# Snap-together bull robot: a first robot kit

**Who it is for**
- Children of about 7 to 10 who have never built a robot, and parents who want a result in one afternoon.
- The child builds a bull with a head, horns and legs. At the flick of a switch it walks by itself. Later it comes apart for other builds.

**What it must do**
- Walk forward on a table or smooth floor, at least 2 m a minute.
- Need no programming, and no loose wires or gears for the child to handle. No tools, except to change cells.
- Let the head, horns and eyebrows be posed by hand, and hold the pose.
- Suffer no damage when a child holds a leg while it runs.
- Survive a fall from a table, 0.8 m.

**Limits**
- As it walks: at most 160 mm wide and 200 mm high.
- At most 400 g with cells.
- 3 V from ordinary household cells; 1.5 W at rated load.

**What it must fit**
- Our building range: holes on a 12 mm grid in layers 6 mm thick.
- Main holes are 7 mm, counterbored 9.2 mm wide and 2 mm deep on both faces. Between them stand 4 mm holes.

**Rules**
- Toy safety to EN 71-1 and EN 62115.
- Cells sit behind a cover that needs a tool, and its screw can't get lost.
- Hair and fingers stay out of the gears.

**Business**
- 20,000 kits a year.
- A low-priced toy: cost matters a great deal.
- Processes and suppliers are open.

---

## What a table, a child and a held leg ask

I plan for 330 g, so the weight is 3.2 N. The design has to carry three loads:

- **Walking.** Each turn of the legs lifts the nose and slides a heel forward. With the centre of mass about 20 mm ahead of the wheels and a nod of 22°, lifting takes 3.2 N × 8 mm = 26 mJ. Sliding at most half the weight 59 mm at friction 0.5 takes up to 47 mJ. Over 6.28 rad that averages 0.012 N m. I allow nearly four times as much for peaks, about 0.045 N m at the crank.
- **A held leg.** The motor stalls, and its full torque must not reach the gears.
- **Play.** Pieces are pushed together, pulled apart and dropped, so they must be tough and slightly springy.

## A walk that does not cancel itself

Two front legs are cranked and the rear rolls on two wheels. A heel draws the body forward, then slides forward again for the next pull. With free wheels that second half pushes the body back. So the wheels turn forward only: a pawl drops by its own weight into 36 teeth inside a drum. One tooth is 2π × 32.8 / 36 = 5.7 mm of travel, the most that is lost before the wheel locks.

Each leg is the coupler of a four-bar linkage: crank 12 mm, crank pin to knee 26.8, rocker 48, crank axis to shoulder 37.9. The crank turns fully because 12 + 48 is less than 26.8 + 37.9. Laid out position by position, it gains about 59 mm a turn. The cranks stand 30° apart.

## One block as chassis, engine and battery box

A block 84 × 59.6 × 36 mm holds everything electrical. Its front, top and sides carry the building grid, and no lead leaves it.

| Choice | Taken | Rejected | Why it loses |
|---|---|---|---|
| Rear end | One-way wheels | Driven rear legs | A shaft at the wheel axis, 54 mm back and 18 up, runs into the motor |
| Cells | Two AAA | Two AA | 29 mm for the pair, against 26 mm of height or 28.5 mm from web to cheek; staggered, they take the board's room |
| Motor | Lengthwise beside the cells | Across, ahead of them | The crank shaft crosses there, 18 mm back and 18 up, and leaves under 14 mm on any side of it for a motor 15 mm thick |
| Reduction | Crown gear and spur gears | Worm | At about 40% efficiency it gives 0.036 N m, under the 0.045 needed |
| Overload | Slipping clutch | None | The motor's stall, 3.5 mN m, gives 0.33 N m at the crank; the output gear's roots would see about 73 MPa, too much for acetal |

## From 12,000 rpm to a stride

The motor is a bought 130 size, 3 V, 12,000 rpm free, good for 0.7 mN m. The train is 8:28, 10:32, 10:32 and 10:36, in all 129:1.

- Free crank speed: 12,000 / 129 = 93 rpm.
- Rated crank torque: 0.0007 × 129 × 0.73 = 0.066 N m, against the 0.045 allowed for.
- At rated torque the motor keeps about 80% of its speed, so 74 rpm × 59 mm = 4.4 m a minute without slip.

The gears are module 0.5, in nylon and acetal; only the two identical step gears run nylon on nylon. Crown and step gears turn on 2 mm steel pins held at both ends. The 4 mm output shaft runs in moulded bearings in the case and the gear cover.

## The clutch for the held leg

The output gear turns freely on the shaft and drives a dog through 16 face teeth with 27° flanks. A spring shortened from 14.7 to 10.45 mm presses with 17 N, and about 20 N at the crests. Greased, it slips near 20 N × 6 mm × tan 33° = 0.08 N m; I design for 0.1.

At 0.1 N m the tooth force is 0.1 / 0.009 = 11 N. On a face of 4.8 mm the roots see about 22 MPa. The crank pin pushes with 0.1 / 0.012 = 8 N along its path. It overhangs the shaft's bearing by 17 mm on a span of 45, so that bearing takes 8 × 62 / 45 = 11 N, and with its share of the tooth force under 20 N. Near the linkage's dead centres a held leg also pushes toward the crank's axis; that thrust has still to be worked out.

Each crank disc has one rivet hole, 15° off its flat on the shaft. Two identical discs can therefore only stand 30° apart.

## Rivets, pivots and clicks

Screws would need tools, so one-piece rivets with split, barbed shanks join the pieces. Fixed rivets are 0.25 mm short and pull the layers together. Pivot rivets leave 0.2 mm, so legs and links swing. A groove under the head takes a puller.

Neck and horns use toothed lugs that click every 22.5°. Head and horns weigh about 48 g at no more than 30 mm from the neck: at most 0.014 N m over two hinges, each estimated to hold 0.02. The eyebrows turn stiffly on tight rivets.

The width limit sets the horns' length. With seven holes each, the pair would span about 220 mm when a child turns them straight out. So a horn has four holes, each 12 mm from the next. Its last hole is 35.3 mm from its hinge, and the pair spans at most 2 × (36 + 35.3 + 5.9) = 154 mm. That costs the bull about half its horn length.

## Pieces and how they are made

At 20,000 kits a year moulding pays for nearly everything.

| Pieces | Material | Process | What it asks of the shape |
|---|---|---|---|
| Plates, strips, brackets, spacers, feet, hinge mounts, horns | ABS | Injection moulded | Draft; slides for cross holes |
| Wheels, pulleys, ratchet drums | ABS | Injection moulded | Slides for the rim groove |
| Case, cheeks, covers, door, knob | ABS | Injection moulded | Rooms open to the sides |
| Rivets, wheel axles, pawls, crank discs | Acetal | Injection moulded | Split shanks that spring |
| Pinion, step gears, dog | PA6 | Injection moulded | Rounded roots |
| Crown and output gears | Acetal | Injection moulded | Thin webs |
| Tyres | NBR rubber | Moulded | Plain ring |
| Output shaft | Steel 11SMnPb30 | Turned, milled, zinc plated | Flats at both ends |
| Clutch and contact springs | Spring steel | Coiled | – |
| Cell contacts | Brass C260 | Stamped, nickel plated | Tails folded after fitting |
| Switch board | FR4 | Circuit board | Notch for a screw post |

Motor, switch, plugs and their sockets, screws, nut, pins, clips, washers and cells are bought.

## Current, leads and the only stop

The board carries a slide switch, a transistor for the motor current and a resettable fuse that holds 0.75 A. Transistor and fuse aren't in the model yet and need their places on the board. A stalled motor draws up to 2.1 A. Cell and motor leads end in plugs of different pitch, so they can't be swapped. The switch is the only stop.

## Who builds what

The factory builds the clutch on its shaft, then adds gears, motor and gear cover from the left. Contacts, board and board cover follow from below and from the right, then cheeks and cranks. The child gets a finished block and rivets on the deck, legs, wheels and head, with 55 rivets in all. Whether that fits into one afternoon has to be tried with children of 7. The pawls go in dry, pointing to the rear.

Cells change through a door in the underside with a captive screw. Four screws release the cheeks for repair, once wheels, side plates, legs and cranks are off.

## Verdict on each target

| Target | Verdict |
|---|---|
| 2 m a minute | 4.4 by calculation without slip, 3.9 if the ratchet loses a whole tooth each turn; to be tested on real floors. Straight forward is missed: it veers |
| No programming, loose wires or gears; tools only for cells | Met for building; missed for taking apart, where the rivets want a puller |
| Poses hold | To be tested |
| Held leg does no damage | 22 MPa at slip; to be tested |
| Fall from 0.8 m | To be tested |
| 160 mm wide | Met: 134 over the horns as assembled, and 154 with them turned straight out |
| 200 mm high | Met: at the top of the nod about 150 as assembled, and 162 with head and horns turned to their highest |
| 400 g | Met by estimate: 330 |
| 3 V, household cells | Met: two AAA |
| 1.5 W | About 0.5 A × 3 V; to be tested |
| Building range | Met on plates and strips. The block's walls, the brackets' uprights and the toothed lugs are counterbored on the outside only. On the curved horns any two neighbouring holes fit the grid; all four together miss it, as they follow the curve |
| EN 71-1, EN 62115 | To be tested, above all finger gaps at the legs |
| Cell cover needs a tool and keeps its screw | Met: the cross-recess screw leaves its nut after 2.2 mm, and its clip stops it only after 3.3 |
| Hair and fingers out of the gears | Inner walls stand behind the sockets; to be tested |
| 20,000 a year, low price | Volume suits moulding; not costed. 35 moulded shapes are a heavy tooling bill; tools and kit must be priced before release |

These points stay open:

- With cranks 30° apart the body nods between about 2° and 24° and veers a few degrees a turn, more on grippy floors. 2 m takes 34 turns, so even 2° a turn ends 68° off course. The crank discs' 15° must change, and the stride be laid out anew, unless the buyer takes a curved walk.
- If the clutch runs dry, slip rises to an estimated 0.17 N m, and the output gear's roots see about 37 MPa. The held leg must be tested dry too.
- The pawls rely on their weight, so dirt or grease can stop them. If they stick in trials, each needs a light spring.

## Rivets too hard to pull

This change isn't in the model below yet, and it holds up the release. The rivets' heads or barbs must change so that a child can pull every rivet out by hand, yet the rivets still hold the poses and stay in when the bull falls; how has to be tried out. The heads must still clear wheels, legs and links, and two of them have only the 2 mm deep counterbores of the orange face plate to lie in.

Three questions go to the buyer: may the walk curve, may the horns' four holes leave the grid, and will a counterbore on the outside alone do for the block, the brackets' uprights and the toothed lugs? Rivets snap in there all the same.

design.py (build123d, millimetres) builds the pieces and their assembly, and ends with product, the parts list, where each made piece names the folder of its shop programs. Its other words: bodies: what moves as one, the first standing still; joins: how the copies of a body hold; joints: a tree, each at 0 in the pose drawn; holds_by: the pair that keeps a setting, or hand, or load; flexible: thin and springy; stops: copies that meet at the end of a range; loops: pins that close a linkage; couples: gears, screws, belts and cables; followers: pushed along until they touch; rolls: how it runs on the floor; cables: drawn only; order: each copy with the way it comes from, and how far; show: about six seconds of the product at work; set: formed after fitting; along: threaded on before the wire is fixed; limbs: a latch, tab or flap that bends as part of its piece; yearly: how many are made in a year; spec: the ratings, loads, sizes and flows of such a product; turn: leaves its place by turning; drives: what moves each axis; balances: it walks, flies, swims or balances. Part 1 of 3:

FILE: design.py
"""Snap-together bull: kit pieces riveted round one battery drive block.

The block's frame has x across, y from its front face to the rear and z up from its underside.
"""
import functools
import math

from build123d import *


# The building system
PITCH = 12
THICK = 6  # one layer
PLAY = 0.2  # between neighbours, and in every running fit but the gears' and the shaft's
EDGE = (PITCH - PLAY) / 2  # hole centre to edge
HOLE = 7
CBORE, CBORE_DEEP = 9.2, 2
SMALL = 4  # the holes between the rivet holes
LEAD_IN, SMALL_LEAD_IN = 0.2, 0.4
ROUND = 0.4  # outside edges
DRAFT = 0.6
MARK, MARK_DEEP, MARK_OFF = 3, 0.1, 3.6  # ejector pads on the strips
DIMPLE, DIMPLE_DEEP = 1.8, 0.4  # the round dimples in plates, strips and wheels
PLATE_DIMPLE, STRIP_DIMPLE, WHEEL_DIMPLE = 4.2, 3, (12, 21.5)  # from a small hole, from the middle line, from the axle
SPACER = 14

# Rivets
HEAD, HEAD_HIGH, HEAD_THICK = 9, 1.8, 1.0
COLLAR, COLLAR_THICK = 8.8, 1.3
SHANK = HOLE - PLAY
BEAD, BEAD_BACK = 0.45, 35  # how far each barb stands out of the shank, and its back's angle to the axis
GRIP = 0.25  # a tight rivet is so much too short: its legs stay sprung and draw the layers together
AXLE_BACK, AXLE_GRIP = 45, 0.15  # the wheel axle's barbs are steeper, and hold about 27 N against a rivet's 19
SPLIT, RIVET_BORE = 2.4, 3.8
LEG_LONG = 9.8
RIVET_RIB = 1.2

# Toothed hinges and horns
LUG_TEETH, LUG_RISE, LUG_RELIEF = 16, 0.4, 0.45
LUG_LEAN, LUG_BEND = 2, 2.5  # the slope of the crests, and how far the toothed leaf bends to click on
CLICK = 360 / LUG_TEETH
SLIT_AT, SLIT, SLIT_PAST = 2.5, 1.1, 3.4  # under the teeth, wide, past the hole's centre
MOUNT_MARK, MOUNT_MARKS = 2.2, [(-18, -4), (-18, 4), (-7.8, 4.3)]  # ejector pads on the hinge mounts
HORN_R, HORN_HOLES, HORN_DRAFT = 48, 4, 1  # with more holes, horns turned straight out pass the 160 mm allowed
HORN_STEP = 2 * math.degrees(math.asin(PITCH / 2 / HORN_R))  # its holes stand one pitch apart
HORN_SWEEP = HORN_STEP * (HORN_HOLES - 1)
HORN_CORE, HORN_CORE_OFF, HORN_CORE_DEEP = 2.6, 3.3, 4.4

# Feet and brackets
SOLE, UPRIGHT = 3 * PITCH - PLAY / 2, 2 * PITCH + EDGE
HEEL = 3.5  # chamfer on the outer corner
HEEL_GROOVE, HEEL_GROOVE_LONG = 8.6, 7
ANKLE_STEP = (1.8, 1.5)
BARB_WINDOW = (2.3, 8)  # room for a rivet's barbs in the bracket

# Wheels, pulleys and cranks
WHEEL, TYRE_CORD, TYRE_R = 62, 3.6, 31
GROOVE_R = TYRE_R + 0.5  # the groove stretches the tyre; the tyre is drawn as moulded
WHEEL_CORE, WHEEL_CORE_R, WHEEL_CORE_ANGLE = 5, 24.6, 25  # pockets in the back
PULLEY, BAND_CORD, BAND_R = 35, 2, 17.7
PULLEY_CORE, PULLEY_CORE_R = 3.6, 13.5
CRANK_HUB, HUB_END, CRANK_CORE = 8, 24, 6  # the crank has one rivet hole; the three beside it are too small for a rivet
SHAFT, SHAFT_FLAT, SHAFT_LONG, SHAFT_CHAMFER = 4, 3.5, 67, 0.3  # a D shaft at both ends
SHAFT_SEAT, SHAFT_PLAY = 7, 0.05  # of the D sockets that carry the torque
BEARING, BEARING_LAND, BEARING_BOSS = (15.8, 23.8), 3, 7.6  # to each side of the middle, in case and gear cover
END_SCREW, END_SCREW_LONG, END_PITCH, END_TAPPED, END_DRILLED = 2, 5, 0.4, 5.6, 7  # M2 in each end of the shaft
END_HEAD, END_WASHER = (4, 1.6), (2.2, 5, 0.3)  # ISO 7045 and ISO 7089

# The wheels roll forward only: they hold what the heels have gained while these slide forward again
RATCHET_TEETH, RATCHET_TIP, RATCHET_ROOT, RATCHET_LAND, RATCHET_FLANK = 36, 14.3, 15.2, 0.7, 15
DRUM_HUB, DRUM_FLOOR, DRUM_PEG = 11.6, 1.8, 4
DRUM_RELIEF, THRUST = 0.8, 0.6  # the drum's rim stands back from the side plate, and the axle's collar stands out of it
PAWL_LONG, PAWL_BOSS, PAWL_TIP, PAWL_THICK, PAWL_PEG, PAWL_LIFT = 10.2, 2.3, 0.4, 3.8, 5, 40

# Drive block
BLOCK_X, CASE_X, BLOCK_H = 2.5 * PITCH - PLAY, 22.5, 3 * PITCH
BLOCK_L = 7 * PITCH
SOCKET_WALL = THICK - CBORE_DEEP
WALL, GAP, LINER = 2.2, 2.1, 1.7  # plain walls; room for barbs and the inner wall behind the sockets
WEB_LEFT, WEB_RIGHT = -4.5, -2.7
LAP, LAP_IN = 1.2, 1.0  # the seam's tongue
KEY_WIDE, KEY_TO, KEY_Y = 4.2, 27.4, (1.0, 2.3)
ROOM_Y, ROOM_Z = (SOCKET_WALL + GAP + LINER, BLOCK_L - WALL), (WALL, BLOCK_H - SOCKET_WALL - GAP - LINER)
CRANK_Y, CRANK_Z = 1.5 * PITCH, 1.5 * PITCH
SCREW, SCREW_LONG, SCREW_HEAD, SCREW_HEAD_HIGH = 2.2, 8, 4.2, 1.8
PILOT, PILOT_SPARE, SCREW_HOLE, SCREW_WELL, SCREW_SUNK, BOSS = 1.7, 0.7, 2.4, 4.6, 2.2, 5
CHEEK_SCREWS, CHEEK_RIBS = [(16, 4.4), (66, 26.4)], (3, 3.6)
COVER_SCREWS = [(10.6, 5), (48, 25)]
COVER, SPIGOT, SPIGOT_HIGH = 1.8, 3.8, 0.8  # the gear cover sits on a spigot at each screw
SHIELD, SHIELD_PEG, SHIELD_RIBS, RIB = 1.6, 2.6, (12, 36), 1.4  # the board cover, and the ribs that it lies on

# Motor, size 130
MOTOR_D, MOTOR_FLATS, MOTOR_BODY, MOTOR_CAP = 20.1, 15.1, 25, 5
MOTOR_SHAFT, MOTOR_SHAFT_LONG, MOTOR_BOSS, MOTOR_BOSS_HIGH = 2, 9, 6.1, 1.6
MOTOR_TAB, MOTOR_TAB_OFF = 3, 6.6
LONGEST_SHAFT, WIDEST_REAR_BOSS = 9.4, 10  # the cradle also takes the FA-130 outline, whose shaft stands 3.6 out behind

# Gear train, 129 to 1
MODULE, PRESSURE, BACKLASH, SHIFT = 0.5, 20, 0.1, 0.4
PINION_TEETH, CROWN_TEETH, STEP_PINION, STEP_WHEEL, OUTPUT_TEETH = 8, 28, 10, 32, 36
PINION_SHIFT, PINION_TIP, PINION_LONG = 0.45, 2.55, 4.6
PINION_CRUSH = 0.1  # the six flats of its bore crush on the round shaft, and the corners take what they give
STEP_TIP = 3.1
CROWN_R, CROWN_TIP, CROWN_ROOT, CROWN_DISC = (7, 8.2), 1.75, 2.7, 1.3  # tip and root from the motor's axis
FACE, LAYER, GEAR_WEB, GEAR_RIM, GEAR_HUB, GEAR_HUB_LONG = 2.4, 2.8, 1.2, 1.35, 4, 3
OUTPUT_FACE, OUTPUT_WEB, OUTPUT_HUB, OUTPUT_HUB_OUT = 4.8, 1.5, 6.8, 1.6  # its tooth roots see 22 MPa at the clutch's slip
WHEEL_ROOT, PINION_ROOT = 0.25, 0.15  # radii at the tooth roots
TRAIN_ANGLES = (-39, 57.5, -44)  # from each shaft to the next, toward the motor
PIN, PIN_LONG, PIN_BOSS = 2, 16, 4.6
GEAR_PLAY = 0.07  # in every gear's bore and in the shaft's bearings: with all of it taken up, the contact ratio is 1.1
PIN_SEAT, GEAR_BORE, SHAFT_BORE = PIN + 0.02, PIN + GEAR_PLAY, SHAFT + GEAR_PLAY  # the pins lie shut in between case and cover
# The clutch: 17 N, and 20 at the crests, on flanks of 27 degrees slips at 0.08 to 0.1 N m greased, and at 0.17 dry, which the teeth also bear
DOG, DOG_INNER, DOG_RISE, DOG_LONG = 14.2, 10, 0.35, 5.6
DOG_WEB, DOG_SLOT, DOG_TRAVEL = (1.4, 2.7), (1.6, 2.2), 1  # from its teeth; its slot in the rim and in the hub
CROSS_PIN, CROSS_PIN_LONG, CROSS_PIN_WALL, CROSS_PIN_SLOT = 1.5, 14, 0.3, 0.18  # ISO 8752
CLUTCH_CLIP, CLUTCH_WASHER, CLIP_SPARE = (3.2, 7, 0.6), (4.3, 9, 0.8), 0.05  # DIN 6799 and ISO 7089
CLUTCH_WIRE, CLUTCH_COIL, CLUTCH_COILS, CLUTCH_FREE = 0.8, 6.4, 6, 14.7
WELL_GAP, WELL_WALL = 0.5, 1.4  # the case's well round output gear and clutch
CLUTCH_SLIP = 0.1
RATIO = CROWN_TEETH / PINION_TEETH * (STEP_WHEEL / STEP_PINION) ** 2 * OUTPUT_TEETH / STEP_PINION

# Cell tray for two IEC LR03 (AAA) cells
CELL_D, CELL_LONG, CELL_PITCH, CELL_Z = 10.3, 44.3, 11, 7
TRAY_WIDE, TRAY_LONG, TRAY_HIGH, TRAY_WALL = 23, 50.6, 12.4, 1.5
PORCH_LONG, PORCH_HIGH = 8.6, 5.6  # room for the door's boss
DOOR, DOOR_TAB, DOOR_BOSS, DOOR_BOSS_HIGH, DOOR_SEAT = 1.6, (4.6, 1.5, 1.2), 7.8, 3.6, 2.2
# The door's waisted screw slides 3.3 in its clip, and is out of the nut after 2.2
DOOR_SCREW, DOOR_PITCH, DOOR_SCREW_LONG, DOOR_HEAD, WAIST, WAIST_LONG = 2.5, 0.45, 8, (5, 2.1), 1.8, 5.2
DOOR_HOLE, DOOR_WELL, KEEPER = 2.7, 5.3, (1.9, 4.5, 0.5)  # DIN 6799
NUT_AF, NUT_HIGH, NUT_Z, NUT_ROOF = 5, 2, 8, 12.4  # ISO 4032
CONTACT, CONTACT_SLOT, CONTACT_LIP = 0.4, 0.6, 0.9
PIP, PIP_HIGH = 3, 0.7  # 0.4 behind the lips: a nub of 0.8 reaches it, a cell's flat end does not
TERMINAL_WIDE, TAIL_WIDE, TAIL_LONG, TAIL_HOLE, TAIL_FOLD = 8.6, 3, 4, 1.2, 45
CONTACT_WIRE, CONTACT_COIL, CONTACT_COILS, CONTACT_FREE = 0.5, 5.5, 3, 8

# Switch board
BOARD_X, BOARD_THICK, BOARD_Y, BOARD_Z = 4, 1.6, (42, 80.3), (14.4, 28)
BOARD_NOTCH = (63, 75.4, 23.4)  # from, to, above: passes the cheek's boss and the motor leads
BOARD_SCREWS = [(45.4, 24.6), (70.2, 18)]
CELL_PLUG, MOTOR_PLUG, PLUG_PRESS = (53.5, 24.6), (64, 19), 0.04
# The cells' plug is a JST XH and too large for the motor's JST PH header: pitch, header, its offset from the pins, height plugged, pin, hole
XH = {"pitch": 2.5, "size": (7.4, 5.75, 7), "off": -0.525, "high": 9.8, "pin": 0.64, "hole": 1}
PH = {"pitch": 2, "size": (5.9, 4.5, 6), "off": -0.55, "high": 8, "pin": 0.5, "hole": 0.75}
SWITCH_L, SWITCH_W, SWITCH_H, SWITCH_TRAVEL = 8.6, 4.4, 4.5, 2
LEVER = (2, 1.5, 4)
SWITCH_PINS, SWITCH_PEGS = (-2, 0, 2), (-4.1, 4.1)
KNOB, KNOB_FLANGE, KNOB_SOCKET = (4.4, 4.2, 5), (10.6, 6.4, 1), 3.9
LEAD, LEAD_WINDOW, LEAD_WINDOW_AT = 1.0, (6.6, 5), (73, 25.6)  # the window passes the motor's plug

RIGHT_CRANK, LEFT_CRANK = 103, 133  # crank pins, from the rear over the top
NECK_TILT, HORN_ANGLE, BROW_ANGLE = CLICK, CLICK, 30
WHEEL_ANGLE = -4
NECK_RANGE, HORN_RANGE, BROW_RANGE = (-67.5, 34), (-118.5, 87), (-124, 0.5)

# Places that follow from the sizes
SLOPE = math.tan(math.radians(DRAFT))
LOW, HIGH = (Align.CENTER, Align.CENTER, Align.MIN), (Align.CENTER, Align.CENTER, Align.MAX)
SHOULDER = Vector(0, PITCH / 2, BLOCK_H + 3 * THICK)
NECK = Vector(0, -PITCH / 2, BLOCK_H + 3 * THICK)
AXLE = Vector(0, 4.5 * PITCH, 1.5 * PITCH)
RUMP_Y = BLOCK_L + PITCH
CRANK_X = BLOCK_X + PLAY + THICK / 2
LEG_X = CRANK_X + THICK + PLAY
LINK_X = LEG_X + THICK + PLAY
BRACKET_X = LEG_X - THICK / 2
SIDE_X = BLOCK_X + THICK / 2
PULLEY_X = SIDE_X + THICK + PLAY
WHEEL_X = PULLEY_X + 2 * THICK
CHEEK_IN = BLOCK_X - SOCKET_WALL
MOTOR_X, COVER_X = WEB_LEFT - MOTOR_FLATS / 2, WEB_LEFT - MOTOR_FLATS
TRAY_X, TRAY_Y = WEB_RIGHT + TRAY_WIDE / 2, (ROOM_Y[1] - TRAY_LONG, ROOM_Y[1])
TRAY_SIDE = WEB_RIGHT + TRAY_WIDE + TRAY_WALL
NUT_CORNER = NUT_AF / math.sqrt(3) + 0.1
PORCH_Y = (TRAY_Y[0] - TRAY_WALL - PORCH_LONG, TRAY_Y[0] - TRAY_WALL)
DOOR_SCREW_Y = sum(PORCH_Y) / 2
CELL_XS = (TRAY_X - CELL_PITCH / 2, TRAY_X + CELL_PITCH / 2)
CONTACT_FITTED = TRAY_LONG - CELL_LONG - 2 * CONTACT - PIP_HIGH
SWITCH_AT = (BOARD_Y[1] - SWITCH_H / 2, sum(BOARD_Z) / 2)
LEVER_X = BOARD_X + BOARD_THICK + SWITCH_W / 2
KEY_ANGLE = (LEFT_CRANK - RIGHT_CRANK) / 2  # from a crank's pin to its flat: like cranks on flats in line can stand only at the legs' phase
PAWL_AT = (AXLE.Y + PITCH / 2, AXLE.Z - PITCH / 2)  # a small hole of the side plate
PAWL_R = math.hypot(PITCH / 2, PITCH / 2)
PAWL_ANGLE = 135 - math.degrees(math.acos((PAWL_R**2 + PAWL_LONG**2 - (RATCHET_ROOT - PAWL_TIP - 0.05) ** 2) / (2 * PAWL_R * PAWL_LONG)))


def toward(start, distance, angle):
    """The place (y, z) at a distance and an angle from another."""
    return start[0] + distance * math.cos(math.radians(angle)), start[1] + distance * math.sin(math.radians(angle))


THIRD_AT = toward((CRANK_Y, CRANK_Z), MODULE * (STEP_PINION + OUTPUT_TEETH) / 2, TRAIN_ANGLES[0])
SECOND_AT = toward(THIRD_AT, MODULE * (STEP_PINION + STEP_WHEEL) / 2, TRAIN_ANGLES[1])
CROWN_AT = toward(SECOND_AT, MODULE * (STEP_PINION + STEP_WHEEL) / 2, TRAIN_ANGLES[2])
MOTOR_Y = CROWN_AT[0] + STEP_TIP + 0.3 + LONGEST_SHAFT
CROWN_X = MOTOR_X - CROWN_ROOT  # the floor of its teeth
SECOND_X = MOTOR_X - CROWN_TIP + 0.5
THIRD_X, OUTPUT_X = SECOND_X + LAYER, SECOND_X + 2 * LAYER + PLAY
STEP_LONG = LAYER + OUTPUT_FACE + 2 * PLAY
CROWN_PINION = SECOND_X + FACE + PLAY - CROWN_X
WELL_X = THIRD_X + STEP_LONG + WELL_GAP
# Along the shaft: clip, washer, output gear, dog on the cross pin, spring, washer, clip
CLIP_XS = (OUTPUT_X + PLAY, BEARING[0] - WELL_GAP - CLUTCH_CLIP[2])
WASHER_XS = (CLIP_XS[0] + CLUTCH_CLIP[2], CLIP_XS[1] - CLUTCH_WASHER[2])
GROOVES = [(CLIP_XS[0], WASHER_XS[0] + CLIP_SPARE), (CLIP_XS[1] - CLIP_SPARE, CLIP_XS[1] + CLUTCH_CLIP[2])]
CLUTCH_X = OUTPUT_X + OUTPUT_FACE + DOG_RISE + 0.2
CROSS_PIN_X = CLUTCH_X + DOG_WEB[1] + DOG_TRAVEL + CROSS_PIN / 2
CLUTCH_SEAT = CLUTCH_X + DOG_LONG
CLUTCH_FITTED = WASHER_XS[1] - CLUTCH_SEAT
# Each step of the well: its place, its diameter and its floor
WELL = [
    (THIRD_AT, 2 * (STEP_TIP + WELL_GAP), WELL_X),
    ((CRANK_Y, CRANK_Z), MODULE * (OUTPUT_TEETH + 2 - 2 * SHIFT) + 2 * WELL_GAP, WELL_X),
    ((CRANK_Y, CRANK_Z), DOG + 2 * WELL_GAP + PLAY, CLUTCH_SEAT + DOG_TRAVEL + WELL_GAP),
    ((CRANK_Y, CRANK_Z), CLUTCH_WASHER[1] + 3 * WELL_GAP, BEARING[0]),
]
# Each gear pin: its place, where its gear begins and ends, and its end in the case
GEAR_PINS = [
    (THIRD_AT, THIRD_X - GEAR_HUB_LONG, THIRD_X + STEP_LONG, 0),
    (SECOND_AT, SECOND_X - GEAR_HUB_LONG, SECOND_X + STEP_LONG, WEB_RIGHT),
    (CROWN_AT, CROWN_X - CROWN_DISC - 1, CROWN_X + CROWN_PINION, WEB_LEFT + 0.5),
]


# ---------------------------------------------------------------- shared features

@functools.cache
def socket(thick=THICK, slope=0):
    """A rivet hole about z through a layer that is centred on the origin, counterbored on both faces."""
    face, floor = thick / 2, round(thick / THICK) * THICK / 2 - CBORE_DEEP
    mouth = CBORE / 2 + CBORE_DEEP * slope
    half = [(HOLE / 2 + floor * slope, floor), (CBORE / 2, floor), (mouth, face - LEAD_IN), (mouth + 2 * LEAD_IN, face + LEAD_IN), (0, face + LEAD_IN)]
    with BuildPart() as hole:
        with BuildSketch(Plane.XZ):
            Polygon(*[(r, -z) for r, z in half[::-1]], *[(HOLE / 2, 0)] * bool(slope), *half, align=None)
        revolve(axis=Axis.Z)
    return hole.part


@functools.cache
def wall_hole(diameter, deep, lead_in, through=0, slope=0):
    """A hole down from z = 0 with a lead-in; with through, the counterbore of a rivet hole that runs on so deep."""
    r = diameter / 2
    end = [(HOLE / 2, -deep), (HOLE / 2, -through), (0, -through)] if through else [(0, -deep)]
    with BuildPart() as hole:
        with BuildSketch(Plane.XZ):
            Polygon(*end[::-1], (r - deep * slope, -deep), (r, -lead_in), (r + 2 * lead_in, lead_in), (0, lead_in), align=None)
        revolve(axis=Axis.Z)
    return hole.part


@functools.cache
def small_hole():
    """The small hole through a layer that is centred on the origin."""
    half = [(SMALL / 2, THICK / 2 - SMALL_LEAD_IN), (SMALL / 2 + 2 * SMALL_LEAD_IN, THICK / 2 + SMALL_LEAD_IN), (0, THICK / 2 + SMALL_LEAD_IN)]
    with BuildPart() as hole:
        with BuildSketch(Plane.XZ):
            Polygon(*[(r, -z) for r, z in half[::-1]], *half, align=None)
        revolve(axis=Axis.Z)
    return hole.part


def wall_socket():
    """A rivet hole through a wall of the block: the barbs catch behind the wall."""
    return wall_hole(CBORE, CBORE_DEEP, LEAD_IN, SOCKET_WALL + 0.3)


def pilot(clamped):
    """The drafted pilot hole of a tapping screw that clamps so much."""
    deep = SCREW_LONG - clamped + PILOT_SPARE
    return wall_hole(PILOT + deep * SLOPE, deep, 0.3, slope=SLOPE)


def bearing_bore():
    """The shaft's bearing down from z = 0: it narrows from a lead-in to the straight land next to the crank."""
    long = BEARING[1] - BEARING[0]
    with BuildPart() as hole:
        add(wall_hole(SHAFT_BORE + 2 * (long - BEARING_LAND) * SLOPE, long - BEARING_LAND, 0.3, slope=SLOPE))
        Cylinder(SHAFT_BORE / 2, long, align=HIGH)
    return hole.part


def wall_small_hole():
    return wall_hole(SMALL, SOCKET_WALL + 0.3, SMALL_LEAD_IN)


@functools.cache
def tooth_ring(inner, outer, rise, base):
    """Radial V teeth that rise and fall about z = 0; a like ring turned over about y fits into them."""
    reach = outer + 0.5
    turns = [math.radians(CLICK / 4 + k * CLICK / 2) for k in range(2 * LUG_TEETH)]
    rim = [Vector(reach * math.cos(a), reach * math.sin(a), rise * reach / outer * (-1) ** k) for k, a in enumerate(turns)]
    foot = [Vector(p.X, p.Y, -base) for p in rim]
    facets = [foot]
    for k in range(len(rim)):
        facets += [[Vector(), rim[k - 1], rim[k]], [rim[k], rim[k - 1], foot[k - 1], foot[k]]]
    with BuildPart() as ring:
        add(Solid(Shell([Face(Wire.make_polygon(f)) for f in facets])))
        Cylinder(outer, 4 * base, mode=Mode.INTERSECT)
        Cylinder(inner, 4 * base, mode=Mode.SUBTRACT)
    return ring.part


@functools.cache
def lug_teeth():
    """Click teeth whose crests rise from the root of the leaf to its tip: two rings nest on their flanks, and pass when both leaves bend."""
    with BuildPart() as teeth:
        add(tooth_ring(HOLE / 2, EDGE - 0.1, LUG_RISE, LUG_RELIEF + 0.2))
        split(bisect_by=Plane(Pos(-SLIT_PAST, 0, 0) * Rot(0, -LUG_LEAN, 0)), keep=Keep.BOTTOM)
    return teeth.part


@functools.cache
def lug_slit():
    """The slit that lets a lug spring when its teeth ride over; it opens toward +x."""
    long = 2 * PITCH
    with BuildPart() as slit:
        with BuildSketch(Plane.XZ):
            Polygon((-SLIT_PAST, -SLIT_AT - SLIT / 2), (long, -SLIT_AT - SLIT / 2 - long * SLOPE), (long, -SLIT_AT + SLIT / 2 + long * SLOPE), (-SLIT_PAST, -SLIT_AT + SLIT / 2), align=None)
        extrude(amount=EDGE + 1, both=True)
        fillet(slit.edges().filter_by(Axis.Y).group_by(Axis.X)[0], SLIT / 2 - 0.1)
    return slit.part


def d_socket(long):
    """A socket for the shaft down from z = 0, with its flat on +x: a close seat, from which it opens out to a lead-in."""
    with BuildPart() as hole:
        with BuildSketch(Plane.XY.offset(-SHAFT_SEAT)) as section:
            Circle((SHAFT + SHAFT_PLAY) / 2)
            split(bisect_by=Plane.YZ.offset(SHAFT_FLAT - (SHAFT - SHAFT_PLAY) / 2), keep=Keep.BOTTOM)
        extrude(amount=SHAFT_SEAT, dir=(0, 0, 1))
        extrude(section.sketch, long - SHAFT_SEAT, dir=(0, 0, -1), taper=-DRAFT)
        with Locations((0, 0, -long)):
            Cone(SHAFT / 2 + 0.4, SHAFT_FLAT - SHAFT / 2 - 0.1, 1, align=LOW)
    return hole.part


@functools.cache
def dimple():
    """A shallow round dimple down from z = 0."""
    radius = (DIMPLE**2 / 4 + DIMPLE_DEEP**2) / (2 * DIMPLE_DEEP)
    with BuildPart() as dent:
        with Locations((0, 0, -DIMPLE_DEEP)):
            Sphere(radius, arc_size2=0, align=LOW)
    return dent.part


def across(x):
    """The plane across the block at x, with y and z as its own x and y."""
    return Plane.YZ.offset(x)


def between(ys, zs, grow=0.0):
    """A rectangle between two pairs of coordinates."""
    with BuildSketch() as outline:
        with Locations((sum(ys) / 2, sum(zs) / 2)):
            Rectangle(ys[1] - ys[0] + 2 * grow, zs[1] - zs[0] + 2 * grow)
    return outline.sketch


def room(ys, zs, floor, mouth):
    """A room along x that has its sizes at the floor and widens toward its mouth."""
    with BuildPart() as hollow:
        with BuildSketch(across(mouth)):
            add(between(ys, zs, abs(mouth - floor) * SLOPE))
        extrude(amount=floor - mouth, taper=DRAFT)
    return hollow.part


def wall(ys, zs, root, tip):
    """A rib or block along x that has its sizes at the root."""
    with BuildPart() as rib:
        with BuildSketch(across(root)):
            add(between(ys, zs))
        extrude(amount=tip - root, taper=DRAFT)
    return rib.part


def post(at, diameter, root, tip):
    """A round boss along x that has its diameter at the root."""
    with BuildPart() as boss:
        with BuildSketch(across(root)):
            with Locations(at):
                Circle(diameter / 2)
        extrude(amount=tip - root, taper=DRAFT)
    return boss.part


def facing(at, way):
    """A place whose z points the given way."""
    return Plane(origin=at, z_dir=way, x_dir=(0, 0, 1) if abs(way[2]) < 0.5 else (1, 0, 0)).location


# ---------------------------------------------------------------- plates and strips

def plate(columns, rows):
    """A plate or strip of so many rivet holes along x and y, centred on the origin."""
    with BuildPart() as piece:
        with BuildSketch():
            if rows == 1:
                SlotCenterToCenter((columns - 1) * PITCH, 2 * EDGE)
            else:
                RectangleRounded(columns * PITCH - PLAY, rows * PITCH - PLAY, EDGE)
        extrude(amount=THICK / 2, both=True, taper=DRAFT)
        fillet(piece.edges().group_by(Axis.Z)[0] + piece.edges().group_by(Axis.Z)[-1], ROUND)
        with GridLocations(PITCH, PITCH, columns, rows):
            add(socket(), mode=Mode.SUBTRACT)
        if rows > 1:
            with GridLocations(PITCH, PITCH, columns - 1, rows - 1):
                add(small_hole(), mode=Mode.SUBTRACT)
        else:
            with BuildSketch(Plane.XY.offset(THICK / 2)):
                with GridLocations(PITCH, 2 * MARK_OFF, columns - 1, 2):
                    Circle(MARK / 2)
            extrude(amount=-MARK_DEEP, mode=Mode.SUBTRACT)
        off = PLATE_DIMPLE + rows % 2 * PITCH / 2
        dimples = [(PITCH / 2, off), (-PITCH / 2, -off)] if rows > 1 else [(PITCH / 2, -STRIP_DIMPLE)]
        with Locations(*[facing((*at, -THICK / 2), (0, 0, -1)) for at in dimples]):
            add(dimple(), mode=Mode.SUBTRACT)
    return piece.part


def make_strip_3():
    return plate(3, 1)


def make_strip_5():
    return plate(5, 1)


def make_plate_2x5():
    return plate(5, 2)


def make_plate_3x3():
    return plate(3, 3)


def make_plate_3x5():
    return plate(5, 3)


def make_plate_5x5():
    return plate(5, 5)


def make_plate_5x7():
    return plate(5, 7)


def make_spacer():
    with BuildPart() as spacer:
        with BuildSketch():
            Circle(SPACER / 2)
        extrude(amount=THICK / 2, both=True, taper=DRAFT)
        fillet(spacer.edges().group_by(Axis.Z)[0] + spacer.edges().group_by(Axis.Z)[-1], ROUND)
        add(socket(), mode=Mode.SUBTRACT)
    return spacer.part


# ---------------------------------------------------------------- rivets

def shank(layers, play, top, steep=BEAD_BACK):
    """A round shank down from top through so many layers under z = 0, with two barbs on x that catch in the last counterbore."""
    tip = -layers * THICK + PLAY / 2
    back = 1 / math.tan(math.radians(steep))
    catch = -layers * THICK + CBORE_DEEP - play - (BEAD - PLAY / 2) * back  # the barbs' crest
    with BuildPart() as barb:
        with BuildSketch(Plane.XZ):
            Polygon((0, catch + back), (0, tip), (SHANK / 2 - BEAD - 0.2, tip), (SHANK / 2, catch - 0.1), (SHANK / 2, catch), (SHANK / 2 - 1, catch + back), align=None)
        revolve(axis=Axis.Z)
        split(bisect_by=Plane.YZ)
    with BuildPart() as barbed:
        with Locations((0, 0, catch)):
            Cylinder(SHANK / 2, top - catch, align=LOW)
        with PolarLocations(BEAD, 2):
            add(barb.part)
    return barbed.part


def shank_hollow(layers, top):
    """The bore up to top, and the split that makes two sprung legs of the shank."""
    tip = -layers * THICK + PLAY / 2
    with BuildPart() as hollow:
        with BuildSketch(Plane.XY.offset(tip)):
            Circle(RIVET_BORE / 2)
        extrude(amount=top - tip, taper=DRAFT)
        for side in (1, -1):
            with BuildSketch(Plane.XZ.offset(side * SHANK)):
                with Locations((0, tip + (LEG_LONG - 1) / 2)):
                    RectangleRounded(SPLIT + 2 * SHANK * SLOPE, LEG_LONG + 1, 0.8)
            extrude(amount=-side * SHANK, taper=DRAFT)
    return hollow.part


def rivet(layers, play):
    """A push-in rivet with a hollow, split shank through so many layers; z = 0 is the first layer's face, and the barbs lie on x."""
    seat, under = -CBORE_DEEP, HEAD_HIGH - HEAD_THICK
    with BuildPart() as piece:
        with BuildSketch(Plane.XZ) as section:
            Polygon((0, HEAD_HIGH), (0, seat), (COLLAR / 2 - LEAD_IN, seat), (COLLAR / 2, seat + LEAD_IN),
                    (COLLAR / 2, seat + COLLAR_THICK), (SHANK / 2, seat + COLLAR_THICK + 0.1), (SHANK / 2, under - 0.1), (HEAD / 2, under), (HEAD / 2, HEAD_HIGH - 0.15), align=None)
            fillet(section.vertices().group_by(Axis.X)[-1].sort_by(Axis.Y)[-1], 0.3)
        revolve(axis=Axis.Z)
        with Locations((0, 0, (seat + COLLAR_THICK + under) / 2)):  # two ribs under the head, beside the groove for the puller
            Box(COLLAR - 0.4, RIVET_RIB, under - seat - COLLAR_THICK + 0.4)
        add(shank(layers, play, seat))
        add(shank_hollow(layers, seat + COLLAR_THICK + 0.7), mode=Mode.SUBTRACT)
    return piece.part


def make_rivet():
    return rivet(2, -GRIP)


def make_long_rivet():
    return rivet(3, -GRIP)


def make_pivot():
    return rivet(2, PLAY)


def make_long_pivot():
    return rivet(3, PLAY)


def make_axle():
    """A double rivet: under z = 0 it is tight in side plate and cheek; over it, it runs through drum and pulley into the wheel, right under the tyre."""
    outer_end = Pos(0, 0, PLAY) * Rot(180, 0, 0)
    with BuildPart() as axle:
        with Locations((0, 0, -CBORE_DEEP)):
            Cylinder(COLLAR / 2, CBORE_DEEP + THRUST, align=LOW)
        chamfer(axle.edges().filter_by(GeomType.CIRCLE), LEAD_IN)
        add(shank(2, -AXLE_GRIP, 0, AXLE_BACK))
        add(outer_end * shank(3, PLAY, 0, AXLE_BACK))
        add(shank_hollow(2, -1.5), mode=Mode.SUBTRACT)
        add(outer_end * shank_hollow(3, -THRUST), mode=Mode.SUBTRACT)
    return axle.part


# ---------------------------------------------------------------- hinges, horns, feet, brackets

def make_hinge_mount():
    """Two rivet holes along y and a toothed lug about z, which lies under z = 0."""
    last = -2 * PITCH
    with BuildPart() as end:  # what the round end leaves off
        with Locations((last - PITCH / 2, 0, 0)):
            Box(PITCH, 3 * THICK, 2 * PITCH)
        with Locations((last, 0, 0)):
            Cylinder(EDGE + 0.05, 3 * THICK, rotation=(90, 0, 0), mode=Mode.SUBTRACT)
    with BuildPart() as mount:
        with BuildSketch():
            add(between((last - PITCH, 0), (-THICK, 0)))
            Circle(THICK)
        extrude(amount=EDGE, both=True, taper=DRAFT)
        fillet(mount.edges().group_by(Axis.Z)[0] + mount.edges().group_by(Axis.Z)[-1], ROUND)
        add(end.part, mode=Mode.SUBTRACT)
        with BuildSketch(Plane.XY.offset(PITCH)):  # room for the other lug
            Rectangle(2 * (THICK + PLAY + PITCH * SLOPE), 2 * PITCH)
        extrude(amount=-PITCH - LUG_RELIEF, taper=DRAFT, mode=Mode.SUBTRACT)
        add(socket(2 * EDGE), mode=Mode.SUBTRACT)
        add(lug_teeth())
        add(lug_slit(), mode=Mode.SUBTRACT)
        with Locations(*[facing((-k * PITCH, -THICK / 2, 0), (0, 1, 0)) for k in (1, 2)]):
            add(socket(), mode=Mode.SUBTRACT)
        with BuildSketch(Plane.XZ):
            with Locations(*MOUNT_MARKS):
                Circle(MOUNT_MARK / 2)
        extrude(amount=MARK_DEEP + EDGE * SLOPE, mode=Mode.SUBTRACT)
    return mount.part


def along_horn(angle, off=0.0):
    """A place on the horn's curve, with x pointing back toward its root."""
    return Pos(0, HORN_R) * Rot(0, 0, -angle) * Pos(0, -HORN_R - off)


HORN_ENDS = [Location(), along_horn(HORN_SWEEP) * Rot(0, 180, 0)]


def make_horn():
    """An arc with a toothed lug at each end, one under and one over z = 0."""
    slope = math.tan(math.radians(HORN_DRAFT))
    with BuildPart() as step:  # room for the other lug
        with Locations(along_horn(HORN_STEP) * Pos(PITCH - PLAY, 0, -LUG_RELIEF)):
            Box(2 * PITCH, 2 * PITCH, PITCH, align=LOW)
        with Locations(along_horn(HORN_STEP) * Pos(-PLAY, 0, -LUG_RELIEF)):
            Cone(PITCH / 2, PITCH / 2 - PITCH * SLOPE, PITCH, align=LOW, mode=Mode.SUBTRACT)
    with BuildPart() as horn:
        with BuildSketch():
            SlotArc(Edge.make_three_point_arc(*(along_horn(a).position for a in (0, HORN_SWEEP / 2, HORN_SWEEP))), 2 * EDGE)
        extrude(amount=EDGE, both=True, taper=HORN_DRAFT)
        fillet(horn.edges().group_by(Axis.Z)[0] + horn.edges().group_by(Axis.Z)[-1], ROUND)
        with Locations(*HORN_ENDS):
            add(step.part, mode=Mode.SUBTRACT)
        with Locations(*[along_horn(k * HORN_STEP) for k in range(1, HORN_HOLES - 1)]):
            add(socket(2 * EDGE, slope), mode=Mode.SUBTRACT)
        with Locations(*HORN_ENDS):
            add(socket(2 * EDGE), mode=Mode.SUBTRACT)
            add(lug_teeth())
            add(lug_slit(), mode=Mode.SUBTRACT)
            with Locations(*[along_horn((k + 0.5) * HORN_STEP, off) * Pos(0, 0, -EDGE) * Rot(180, 0, 0) for k in range(HORN_HOLES - 2) for off in (-HORN_CORE_OFF, HORN_CORE_OFF)]):
                add(wall_hole(HORN_CORE, HORN_CORE_DEEP, 0.1, slope=slope), mode=Mode.SUBTRACT)
    return horn.part


FOOT_COLUMNS = (-PITCH / 2, PITCH / 2)
FOOT_ROWS = (PITCH, 2 * PITCH)


def heel_groove():
    """The groove that cores out the foot's corner in line with each column of holes."""
    with BuildPart() as groove:
        with BuildSketch(across(-1)):
            with Locations((0, CBORE_DEEP)):
                Circle(HEEL_GROOVE / 2)
        extrude(amount=CBORE_DEEP + 1)
        with BuildSketch(Plane.XY.offset(-1)):
            SlotCenterToCenter(2 * HEEL_GROOVE_LONG, HEEL_GROOVE + PLAY)
        extrude(amount=CBORE_DEEP + 1)
    return groove.part


def make_foot():
    """An angle of 2 x 2 holes each way: the sole lies along x on z = 0, the upright's outer face on x = 0."""
    with BuildPart() as foot:
        with BuildSketch(Plane.XY.offset(HEEL)) as plan:
            add(between((0, SOLE), (-PITCH + PLAY / 2, PITCH - PLAY / 2)))
            fillet(plan.vertices().group_by(Axis.X)[-1], EDGE)
        extrude(amount=THICK - HEEL, taper=DRAFT)
        extrude(plan.sketch, -HEEL, taper=DRAFT)
        with BuildSketch(Plane.XY.offset(THICK)):
            lost = (THICK - HEEL) * SLOPE
            add(between((lost, THICK), (-PITCH + PLAY / 2 + lost, PITCH - PLAY / 2 - lost)))
        extrude(amount=UPRIGHT, taper=DRAFT)
        with BuildSketch(across(-1)):  # rounds the upright's top
            add(between((-2 * PITCH, 2 * PITCH), (FOOT_ROWS[1], 2 * UPRIGHT)))
            with Locations((0, FOOT_ROWS[1])):
                SlotCenterToCenter(PITCH, 2 * EDGE, mode=Mode.SUBTRACT)
        extrude(amount=PITCH, mode=Mode.SUBTRACT)
        with BuildSketch(Plane.XZ):
            Polygon((-1, -1), (HEEL + 1, -1), (-1, HEEL + 1), align=None)
        extrude(amount=2 * PITCH, both=True, mode=Mode.SUBTRACT)
        with Locations((THICK - ANKLE_STEP[0], 0, UPRIGHT - ANKLE_STEP[1])):
            Box(THICK, 3 * PITCH, THICK, align=(Align.MIN, Align.CENTER, Align.MIN), mode=Mode.SUBTRACT)
        with Locations(*[(0, y, 0) for y in FOOT_COLUMNS]):
            add(heel_groove(), mode=Mode.SUBTRACT)
        with Locations((2 * PITCH, 0, THICK / 2)):
            add(small_hole(), mode=Mode.SUBTRACT)
            with GridLocations(PITCH, PITCH, 2, 2):
                add(socket(), mode=Mode.SUBTRACT)
        with Locations(facing((THICK, 0, sum(FOOT_ROWS) / 2), (1, 0, 0))):  # cores the upright from inside
            add(wall_hole(SMALL, SOCKET_WALL, SMALL_LEAD_IN, slope=2 * SLOPE), mode=Mode.SUBTRACT)
        with Locations(facing((THICK / 2, 0, sum(FOOT_ROWS) / 2), (1, 0, 0))):
            with GridLocations(PITCH, PITCH, 2, 2):
                add(socket(), mode=Mode.SUBTRACT)
    return foot.part


BRACKET_HOLES = [BRACKET_X - k * PITCH for k in (2, 1)]


def barb_window():
    """The window up through the bracket's base, in which the pivot's barbs open."""
    high = THICK + BARB_WINDOW[1] / 2
    with BuildPart() as window:
        with BuildSketch(Plane.XY.offset(-1)):
            add(between((SOCKET_WALL, SOCKET_WALL + BARB_WINDOW[0]), (-BARB_WINDOW[1] / 2, BARB_WINDOW[1] / 2), (THICK + 1) * SLOPE))
        extrude(amount=high + 1, taper=DRAFT)
        fillet(window.edges().filter_by(Axis.X).group_by(Axis.Z)[-1], BARB_WINDOW[1] / 2 - 0.3)
    return window.part


def make_bracket():
    """Two rivet holes in a base on z = 0, and one along x in an upright whose outer face is x = 0."""
    with BuildPart() as bracket:
        with BuildSketch(Plane.XY.offset(THICK / 2)):
            add(between((0, BRACKET_HOLES[1]), (-EDGE, EDGE)))
            with Locations((BRACKET_HOLES[1], 0)):
                Circle(EDGE)
        extrude(amount=THICK / 2, both=True, taper=DRAFT)
        with BuildSketch(Plane.XY.offset(THICK)):
            add(between((0, THICK), (-EDGE, EDGE), -THICK / 2 * SLOPE))
        extrude(amount=EDGE, taper=DRAFT)
        fillet(bracket.edges().filter_by(Axis.X).group_by(Axis.Z)[-1], EDGE - 0.3)
        with Locations(*[(x, 0, THICK / 2) for x in BRACKET_HOLES]):
            add(socket(), mode=Mode.SUBTRACT)
        with Locations(facing((0, 0, THICK), (-1, 0, 0))):
            add(wall_socket(), mode=Mode.SUBTRACT)
        add(barb_window(), mode=Mode.SUBTRACT)
    return bracket.part


# ---------------------------------------------------------------- wheels, pulleys, cranks

def grooved_disc(diameter, groove_r, cord):
    """A disc one layer thick, with a round groove for a tyre or a band."""
    with BuildPart() as disc:
        Cylinder(diameter / 2, THICK)
        fillet(disc.edges().filter_by(GeomType.CIRCLE), ROUND - 0.1)
        Torus(groove_r, cord / 2, mode=Mode.SUBTRACT)
    return disc.part


def make_wheel():
    """Its outer face is +z."""
    with BuildPart() as wheel:
        add(grooved_disc(WHEEL, GROOVE_R, TYRE_CORD))
        with GridLocations(PITCH, PITCH, 3, 3):
            add(socket(), mode=Mode.SUBTRACT)
        with PolarLocations(2 * PITCH, 4):
            add(socket(), mode=Mode.SUBTRACT)
        with GridLocations(PITCH, PITCH, 4, 4):
            add(small_hole(), mode=Mode.SUBTRACT)
        for start in (-WHEEL_CORE_ANGLE, WHEEL_CORE_ANGLE):
            with Locations(Pos(0, 0, -THICK / 2) * Rot(180, 0, 0)):
                with PolarLocations(WHEEL_CORE_R, 4, start):
                    add(wall_hole(WHEEL_CORE, THICK / 2, LEAD_IN), mode=Mode.SUBTRACT)
        with Locations(*[(side * WHEEL_DIMPLE[0], side * WHEEL_DIMPLE[1], THICK / 2) for side in (-1, 1)]):
            add(dimple(), mode=Mode.SUBTRACT)
    return wheel.part


def make_tyre():
    with BuildPart() as tyre:
        Torus(TYRE_R, TYRE_CORD / 2)
    return tyre.part


def small_disc():
    """The small pulley without its rivet holes."""
    with BuildPart() as disc:
        add(grooved_disc(PULLEY, BAND_R, BAND_CORD))
        with GridLocations(PITCH, PITCH, 2, 2):
            add(small_hole(), mode=Mode.SUBTRACT)
        with PolarLocations(PULLEY_CORE_R, 4, 45):
            Cylinder(PULLEY_CORE / 2, THICK, mode=Mode.SUBTRACT)
    return disc.part


def make_pulley():
    with BuildPart() as pulley:
        add(small_disc())
        with PolarLocations(PITCH, 4):
            add(socket(), mode=Mode.SUBTRACT)
        add(socket(), mode=Mode.SUBTRACT)
    return pulley.part


def ratchet_outline():
    """The room inside a ring of teeth, with a gap on +x; both flanks are alike, so one drum serves left and right."""
    step = 360 / RATCHET_TEETH
    at_tip = math.degrees(RATCHET_LAND / 2 / RATCHET_TIP)
    at_root = math.degrees((RATCHET_LAND / 2 + (RATCHET_ROOT - RATCHET_TIP) * math.tan(math.radians(RATCHET_FLANK))) / RATCHET_ROOT)
    tooth = [(RATCHET_ROOT, -at_root), (RATCHET_TIP, -at_tip), (RATCHET_TIP, at_tip), (RATCHET_ROOT, at_root)]
    with BuildSketch() as outline:
        Polygon(*[toward((0, 0), r, (k + 0.5) * step + a) for k in range(RATCHET_TEETH) for r, a in tooth], align=None)
    return outline.sketch


def make_drum():
    """The inner pulley of a wheel. Two pegs on +z key it to the outer one; its hollow holds the pawl and the ratchet's teeth."""
    rim, floor, hub = DRUM_RELIEF - THICK / 2, THICK / 2 - DRUM_FLOOR, THRUST - THICK / 2
    with BuildPart() as peg:
        Cone((SMALL - PLAY / 2) / 2, (SMALL - PLAY / 2) / 2 - DRUM_PEG * SLOPE, DRUM_PEG, align=LOW)
        chamfer(peg.edges().group_by(Axis.Z)[-1], SMALL_LEAD_IN)
    with BuildPart() as drum:
        add(grooved_disc(PULLEY, BAND_R, BAND_CORD))
        split(bisect_by=Plane.XY.offset(rim))
        extrude(Pos(0, 0, rim) * ratchet_outline(), floor - rim, dir=(0, 0, 1), taper=DRAFT, mode=Mode.SUBTRACT)
        with Locations((0, 0, rim)):  # leads the pawl in
            Cone(RATCHET_ROOT + 0.2, RATCHET_TIP - 0.1, 0.5, align=LOW, mode=Mode.SUBTRACT)
        with BuildSketch(Plane.XY.offset(floor)):
            Circle(DRUM_HUB / 2)
        extrude(amount=hub - floor, taper=DRAFT)
        with Locations(*[(side * PITCH / 2, side * PITCH / 2, THICK / 2) for side in (-1, 1)]):
            add(peg.part)
        with Locations(facing((0, 0, hub), (0, 0, -1))):
            add(wall_hole(HOLE, THICK, SMALL_LEAD_IN), mode=Mode.SUBTRACT)
    return drum.part


def make_pawl():
    """Points along x and falls into the drum's teeth by its weight; its peg turns in a small hole of the side plate, whose face is z = 0."""
    lean = math.degrees(math.asin((PAWL_BOSS - PAWL_TIP) / PAWL_LONG))
    with BuildPart() as pawl:
        with BuildSketch(Plane.XY.offset(PLAY)):
            Circle(PAWL_BOSS)
            with Locations((PAWL_LONG, 0)):
                Circle(PAWL_TIP)
            Polygon(toward((0, 0), PAWL_BOSS, lean - 90), toward((PAWL_LONG, 0), PAWL_TIP, lean - 90), toward((PAWL_LONG, 0), PAWL_TIP, 90 - lean),
                    toward((0, 0), PAWL_BOSS, 90 - lean), align=None)
        extrude(amount=PAWL_THICK, taper=DRAFT)
        with BuildSketch(Plane.XY.offset(PLAY)):
            Circle((SMALL - PLAY) / 2)
        extrude(amount=-PAWL_PEG - PLAY, taper=DRAFT)
        chamfer(pawl.edges().group_by(Axis.Z)[0], SMALL_LEAD_IN)
        with Locations((0, 0, PLAY + PAWL_THICK)):
            add(wall_hole(SMALL / 2, PAWL_THICK + PLAY, LEAD_IN, slope=SLOPE), mode=Mode.SUBTRACT)
    return pawl.part


def make_crank():
    """The small pulley with one pin hole, on +x; its hub is keyed on the shaft's flat and held by the screw in its end. Its outer face is +z."""
    floor = SHAFT_LONG / 2 - CRANK_X
    with BuildPart() as crank:
        add(small_disc())
        with Locations((PITCH, 0)):
            add(socket(), mode=Mode.SUBTRACT)
        with PolarLocations(PITCH, 3, 90, 270):
            Cylinder(CRANK_CORE / 2, THICK, mode=Mode.SUBTRACT)
            with Locations(*[facing((0, 0, side * THICK / 2), (0, 0, side)) for side in (-1, 1)]):
                add(wall_hole(CBORE, CBORE_DEEP, LEAD_IN), mode=Mode.SUBTRACT)
        with Locations((0, 0, THICK / 2)):
            add(wall_hole(CBORE, THICK / 2 - floor, LEAD_IN), mode=Mode.SUBTRACT)
        with BuildSketch(Plane.XY.offset(-THICK / 2)):
            Circle(CRANK_HUB / 2)
        extrude(amount=HUB_END - CRANK_X + THICK / 2, taper=DRAFT)
        chamfer(crank.edges().group_by(Axis.Z)[0], 0.3)
        with Locations(Pos(0, 0, floor) * Rot(0, 0, KEY_ANGLE)):
            add(d_socket(SHAFT_LONG / 2 - HUB_END), mode=Mode.SUBTRACT)
    return crank.part


# ---------------------------------------------------------------- the block's housing

def grid(first, count):
    return [first + k * PITCH for k in range(count)]


CASE_COLUMNS, CASE_SMALL_COLUMNS = grid(-PITCH, 3), grid(-1.5 * PITCH, 4)
FRONT_SOCKETS = [facing((x, 0, z), (0, -1, 0)) for x in CASE_COLUMNS for z in grid(PITCH / 2, 3)]
FRONT_SMALL = [facing((x, 0, z), (0, -1, 0)) for x in CASE_SMALL_COLUMNS for z in grid(PITCH, 2)]
TOP_SOCKETS = [Pos(x, y, BLOCK_H) for x in CASE_COLUMNS for y in grid(1.5 * PITCH, 6)]
TOP_SMALL = [Pos(x, y, BLOCK_H) for x in CASE_SMALL_COLUMNS for y in grid(PITCH, 6)]
BARB_GAPS = [((SOCKET_WALL, SOCKET_WALL + GAP), (WALL - 0.2, BLOCK_H - CBORE_DEEP)), ((ROOM_Y[0], ROOM_Y[1] + 0.2), (ROOM_Z[1] + LINER, BLOCK_H - SOCKET_WALL))]


def pocket(xs, ys, top, taper=DRAFT):
    """A pocket up from the block's underside."""
    with BuildPart() as hollow:
        with BuildSketch():
            add(between(xs, ys))
        extrude(amount=top, taper=taper)
    return hollow.part


def about(middle, size):
    return middle - size / 2, middle + size / 2


@functools.cache
def tray_hollow():
    """The cell tray, the slots for its contacts, and the door's recess with the seat for its boss and the room for its clip."""
    xs, lip = about(TRAY_X, TRAY_WIDE), CONTACT_SLOT + CONTACT_LIP
    seats = [(x, TERMINAL_WIDE, TRAY_Y[0], 1) for x in CELL_XS] + [(TRAY_X, TERMINAL_WIDE + CELL_PITCH, TRAY_Y[1], -1)]
    with BuildPart() as hollow:
        add(pocket(about(TRAY_X, TRAY_WIDE - 2 * PLAY), PORCH_Y, PORCH_HIGH))
        with BuildSketch(Plane.XY.offset(PORCH_HIGH)):
            add(between(about(TRAY_X, DOOR_BOSS + 0.6), about(DOOR_SCREW_Y, PORCH_LONG + 1)))
        extrude(amount=DOOR_BOSS_HIGH - PORCH_HIGH, taper=DRAFT, mode=Mode.SUBTRACT)
        with Locations(facing((TRAY_X, DOOR_SCREW_Y, DOOR_BOSS_HIGH), (0, 0, -1))):
            add(wall_hole(KEEPER[1] + 0.8, KEEPER[2] + PLAY, LEAD_IN))
            Cylinder(DOOR_HOLE / 2 + 0.1, NUT_Z - DOOR_BOSS_HIGH, align=HIGH)
        add(pocket(about(TRAY_X, TRAY_WIDE - 2 * PLAY), (TRAY_Y[0] + lip, TRAY_Y[1] - lip), TRAY_HIGH))
        for x, wide, y, way in seats:
            add(pocket(about(x, wide + PLAY), sorted((y, y + way * CONTACT_SLOT)), TRAY_HIGH, 0))
            add(pocket(about(x, wide - 1.2), sorted((y + way * 0.3, y + way * 2 * lip)), TRAY_HIGH))
        for x, y in ((CELL_XS[0], TRAY_Y[0]), (CELL_XS[1], TRAY_Y[0]), (CELL_XS[1], TRAY_Y[1] - CONTACT_SLOT)):
            add(pocket(about(x, TAIL_WIDE + PLAY), (y, y + CONTACT_SLOT), TRAY_HIGH + TRAY_WALL + 0.5, 0))
        add(pocket(xs, (PORCH_Y[0], TRAY_Y[1]), DOOR, 0))
    return hollow.part


@functools.cache
def rear_openings():
    """The knob's slot, and the slot for the door's tab."""
    with BuildPart() as openings:
        with Locations(facing((LEVER_X, BLOCK_L, SWITCH_AT[1]), (0, 1, 0))):
            Box(KNOB[0] + SWITCH_TRAVEL + 1, KNOB[1] + 0.6, 2 * WALL + 0.6)
        with Locations((TRAY_X, ROOM_Y[1], DOOR)):
            Box(DOOR_TAB[0] + 2 * PLAY, WALL + 1, DOOR_TAB[2] + 0.4, align=(Align.CENTER, Align.MIN, Align.MIN))
    return openings.part

def make_case():
    """The black middle of the block: a sleeve with a web, gears and motor to its left, cells and board to its right."""
    outline, rim = ((0, BLOCK_L), (0, BLOCK_H)), CASE_X + LAP
    with BuildPart() as case:
        with BuildSketch(Plane.YZ) as section:
            add(between(*outline))
            fillet(section.vertices(), ROUND)
        extrude(amount=CASE_X, both=True)
        with BuildSketch(Plane.YZ):
            add(between(*outline, -LAP_IN))
        extrude(amount=rim, both=True)
        for floor, side in ((WEB_LEFT, -1), (WEB_RIGHT, 1)):
            add(room(ROOM_Y, ROOM_Z, floor, side * (rim + 1)), mode=Mode.SUBTRACT)
            add(wall(KEY_Y, about(CRANK_Z, KEY_WIDE), side * rim, side * KEY_TO))
            for at in CHEEK_SCREWS:
                add(post(at, BOSS, floor, side * CHEEK_IN))
            add(wall(about(CHEEK_SCREWS[0][0], CHEEK_RIBS[0]), (WALL - 1, CHEEK_SCREWS[0][1]), floor, side * CASE_X))
            add(wall(about(CHEEK_SCREWS[1][0], CHEEK_RIBS[1]), (CHEEK_SCREWS[1][1], ROOM_Z[1] + 1), floor, side * CASE_X))
        # Gear bay
        for at in COVER_SCREWS:
            add(post(at, BOSS, WEB_LEFT, COVER_X))
            add(post(at, SPIGOT, COVER_X, COVER_X - SPIGOT_HIGH))
        add(wall((ROOM_Y[0] - 1, CHEEK_SCREWS[0][0]), (WALL - 1, COVER_SCREWS[0][1]), WEB_LEFT, COVER_X))
        add(wall(about(COVER_SCREWS[1][0], 2), (COVER_SCREWS[1][1], ROOM_Z[1] + 1), WEB_LEFT, COVER_X))
        # The motor's cradle: a saddle for its front boss, a rib over its can and a stop behind its end cap
        add(wall((MOTOR_Y - TRAY_WALL, MOTOR_Y), (WALL - 1, CROWN_AT[1] + MOTOR_D / 2), WEB_LEFT, COVER_X + PLAY))
        with BuildSketch(Plane.XZ.offset(TRAY_WALL + 1 - MOTOR_Y)):
            with Locations((MOTOR_X, CROWN_AT[1])):
                Circle(MOTOR_BOSS / 2 + 0.05)
                Polygon((0, MOTOR_BOSS / 2 + 0.05), (-PITCH, MOTOR_BOSS / 2 + 0.5), (-PITCH, -MOTOR_BOSS / 2 - 0.5), (0, -MOTOR_BOSS / 2 - 0.05), align=None)
        extrude(amount=-TRAY_WALL - 1.5, mode=Mode.SUBTRACT)
        add(wall(about(CHEEK_SCREWS[1][0], RIB + 0.6), (CROWN_AT[1] + MOTOR_D / 2, CHEEK_SCREWS[1][1]), WEB_LEFT, COVER_X + PLAY))
        add(wall((MOTOR_Y + MOTOR_BODY + PLAY, ROOM_Y[1] + 1), about(CROWN_AT[1], 2 * RIB), WEB_LEFT, MOTOR_X + WIDEST_REAR_BOSS / 2 + 0.3))
        # Cell tray, the block for the door's nut, and posts and ribs for the board and its cover
        add(wall((PORCH_Y[1] - 0.3, ROOM_Y[1] + 1), (WALL - 1, TRAY_HIGH + TRAY_WALL), WEB_RIGHT, TRAY_SIDE))
        add(wall((PORCH_Y[0] - TRAY_WALL, TRAY_Y[0]), (WALL - 1, NUT_ROOF), WEB_RIGHT, TRAY_SIDE))
        add(wall((CHEEK_SCREWS[0][0], PORCH_Y[0]), (WALL - 1, CHEEK_SCREWS[0][1] + BOSS / 2 - 0.6), WEB_RIGHT, TRAY_SIDE))
        for y in SHIELD_RIBS:
            add(wall(about(y, RIB + 0.4), (ROOM_Z[1] - RIB, ROOM_Z[1] + 1), WEB_RIGHT, TRAY_SIDE))
        for at in BOARD_SCREWS:
            add(post(at, BOSS - 0.4, WEB_RIGHT, BOARD_X))
        # The well for output gear and clutch, which ends in the shaft's bearing, and the bosses of the gear pins
        for at, diameter, floor in WELL:
            add(post(at, diameter + 2 * WELL_WALL, WEB_RIGHT, floor + WELL_WALL))
        add(post((CRANK_Y, CRANK_Z), BEARING_BOSS, *BEARING))
        add(wall(about(CHEEK_SCREWS[0][0], CHEEK_RIBS[0]), (CHEEK_SCREWS[0][1], CRANK_Z), WEB_RIGHT, WELL_X + WELL_WALL))
        for at, diameter, floor in WELL:
            add(post(at, diameter, WEB_LEFT, floor), mode=Mode.SUBTRACT)
        with Locations(facing((BEARING[0], CRANK_Y, CRANK_Z), (-1, 0, 0))):
            add(bearing_bore(), mode=Mode.SUBTRACT)
        for at, _, gear_end, pin_end in GEAR_PINS:
            add(post(at, PIN_BOSS, max(WEB_LEFT, gear_end + WELL_GAP), gear_end + PLAY))
        for at, _, _, pin_end in GEAR_PINS[:2]:
            add(post(at, PIN_BOSS, pin_end - 1.5, pin_end + WELL_WALL))
        # The door's nut slides in from the right, under a groove for the screw's tip
        add(room(about(DOOR_SCREW_Y, NUT_AF + 0.1), (NUT_Z, NUT_Z + NUT_HIGH + PLAY), TRAY_X - NUT_CORNER, TRAY_SIDE + 0.5), mode=Mode.SUBTRACT)
        add(room(about(DOOR_SCREW_Y, DOOR_HOLE + 0.4), (NUT_Z + 0.5, DOOR_SEAT + DOOR_SCREW_LONG + 0.6), TRAY_X - 2 * NUT_CORNER, TRAY_SIDE + 0.5), mode=Mode.SUBTRACT)
        add(tray_hollow(), mode=Mode.SUBTRACT)
        add(rear_openings(), mode=Mode.SUBTRACT)
        # Holes along x
        seats = [(side * CHEEK_IN, side, CHEEK_SCREWS, SOCKET_WALL - SCREW_SUNK) for side in (-1, 1)]
        for x, side, places, clamped in seats + [(COVER_X - SPIGOT_HIGH, -1, COVER_SCREWS, COVER - SPIGOT_HIGH), (BOARD_X, 1, BOARD_SCREWS, BOARD_THICK)]:
            with Locations(*[facing((x, *at), (side, 0, 0)) for at in places]):
                add(pilot(clamped), mode=Mode.SUBTRACT)
        for at, _, gear_end, pin_end in GEAR_PINS:
            with Locations(facing((gear_end + PLAY, *at), (-1, 0, 0))):
                add(wall_hole(PIN_SEAT, pin_end - gear_end - PLAY, 0.3), mode=Mode.SUBTRACT)
        with BuildSketch(across(WEB_LEFT)):
            with Locations(LEAD_WINDOW_AT):
                RectangleRounded(*LEAD_WINDOW, 0.6)
        extrude(amount=WEB_RIGHT - WEB_LEFT, mode=Mode.SUBTRACT)
        # Sockets, and the gaps behind them in which the barbs open
        for ys, zs in BARB_GAPS:
            for side in (-1, 1):
                add(room(ys, zs, 0, side * (rim + 1)), mode=Mode.SUBTRACT)
        with Locations(*FRONT_SOCKETS, *TOP_SOCKETS):
            add(wall_socket(), mode=Mode.SUBTRACT)
        with Locations(*FRONT_SMALL, *TOP_SMALL):
            add(wall_small_hole(), mode=Mode.SUBTRACT)
    return case.part
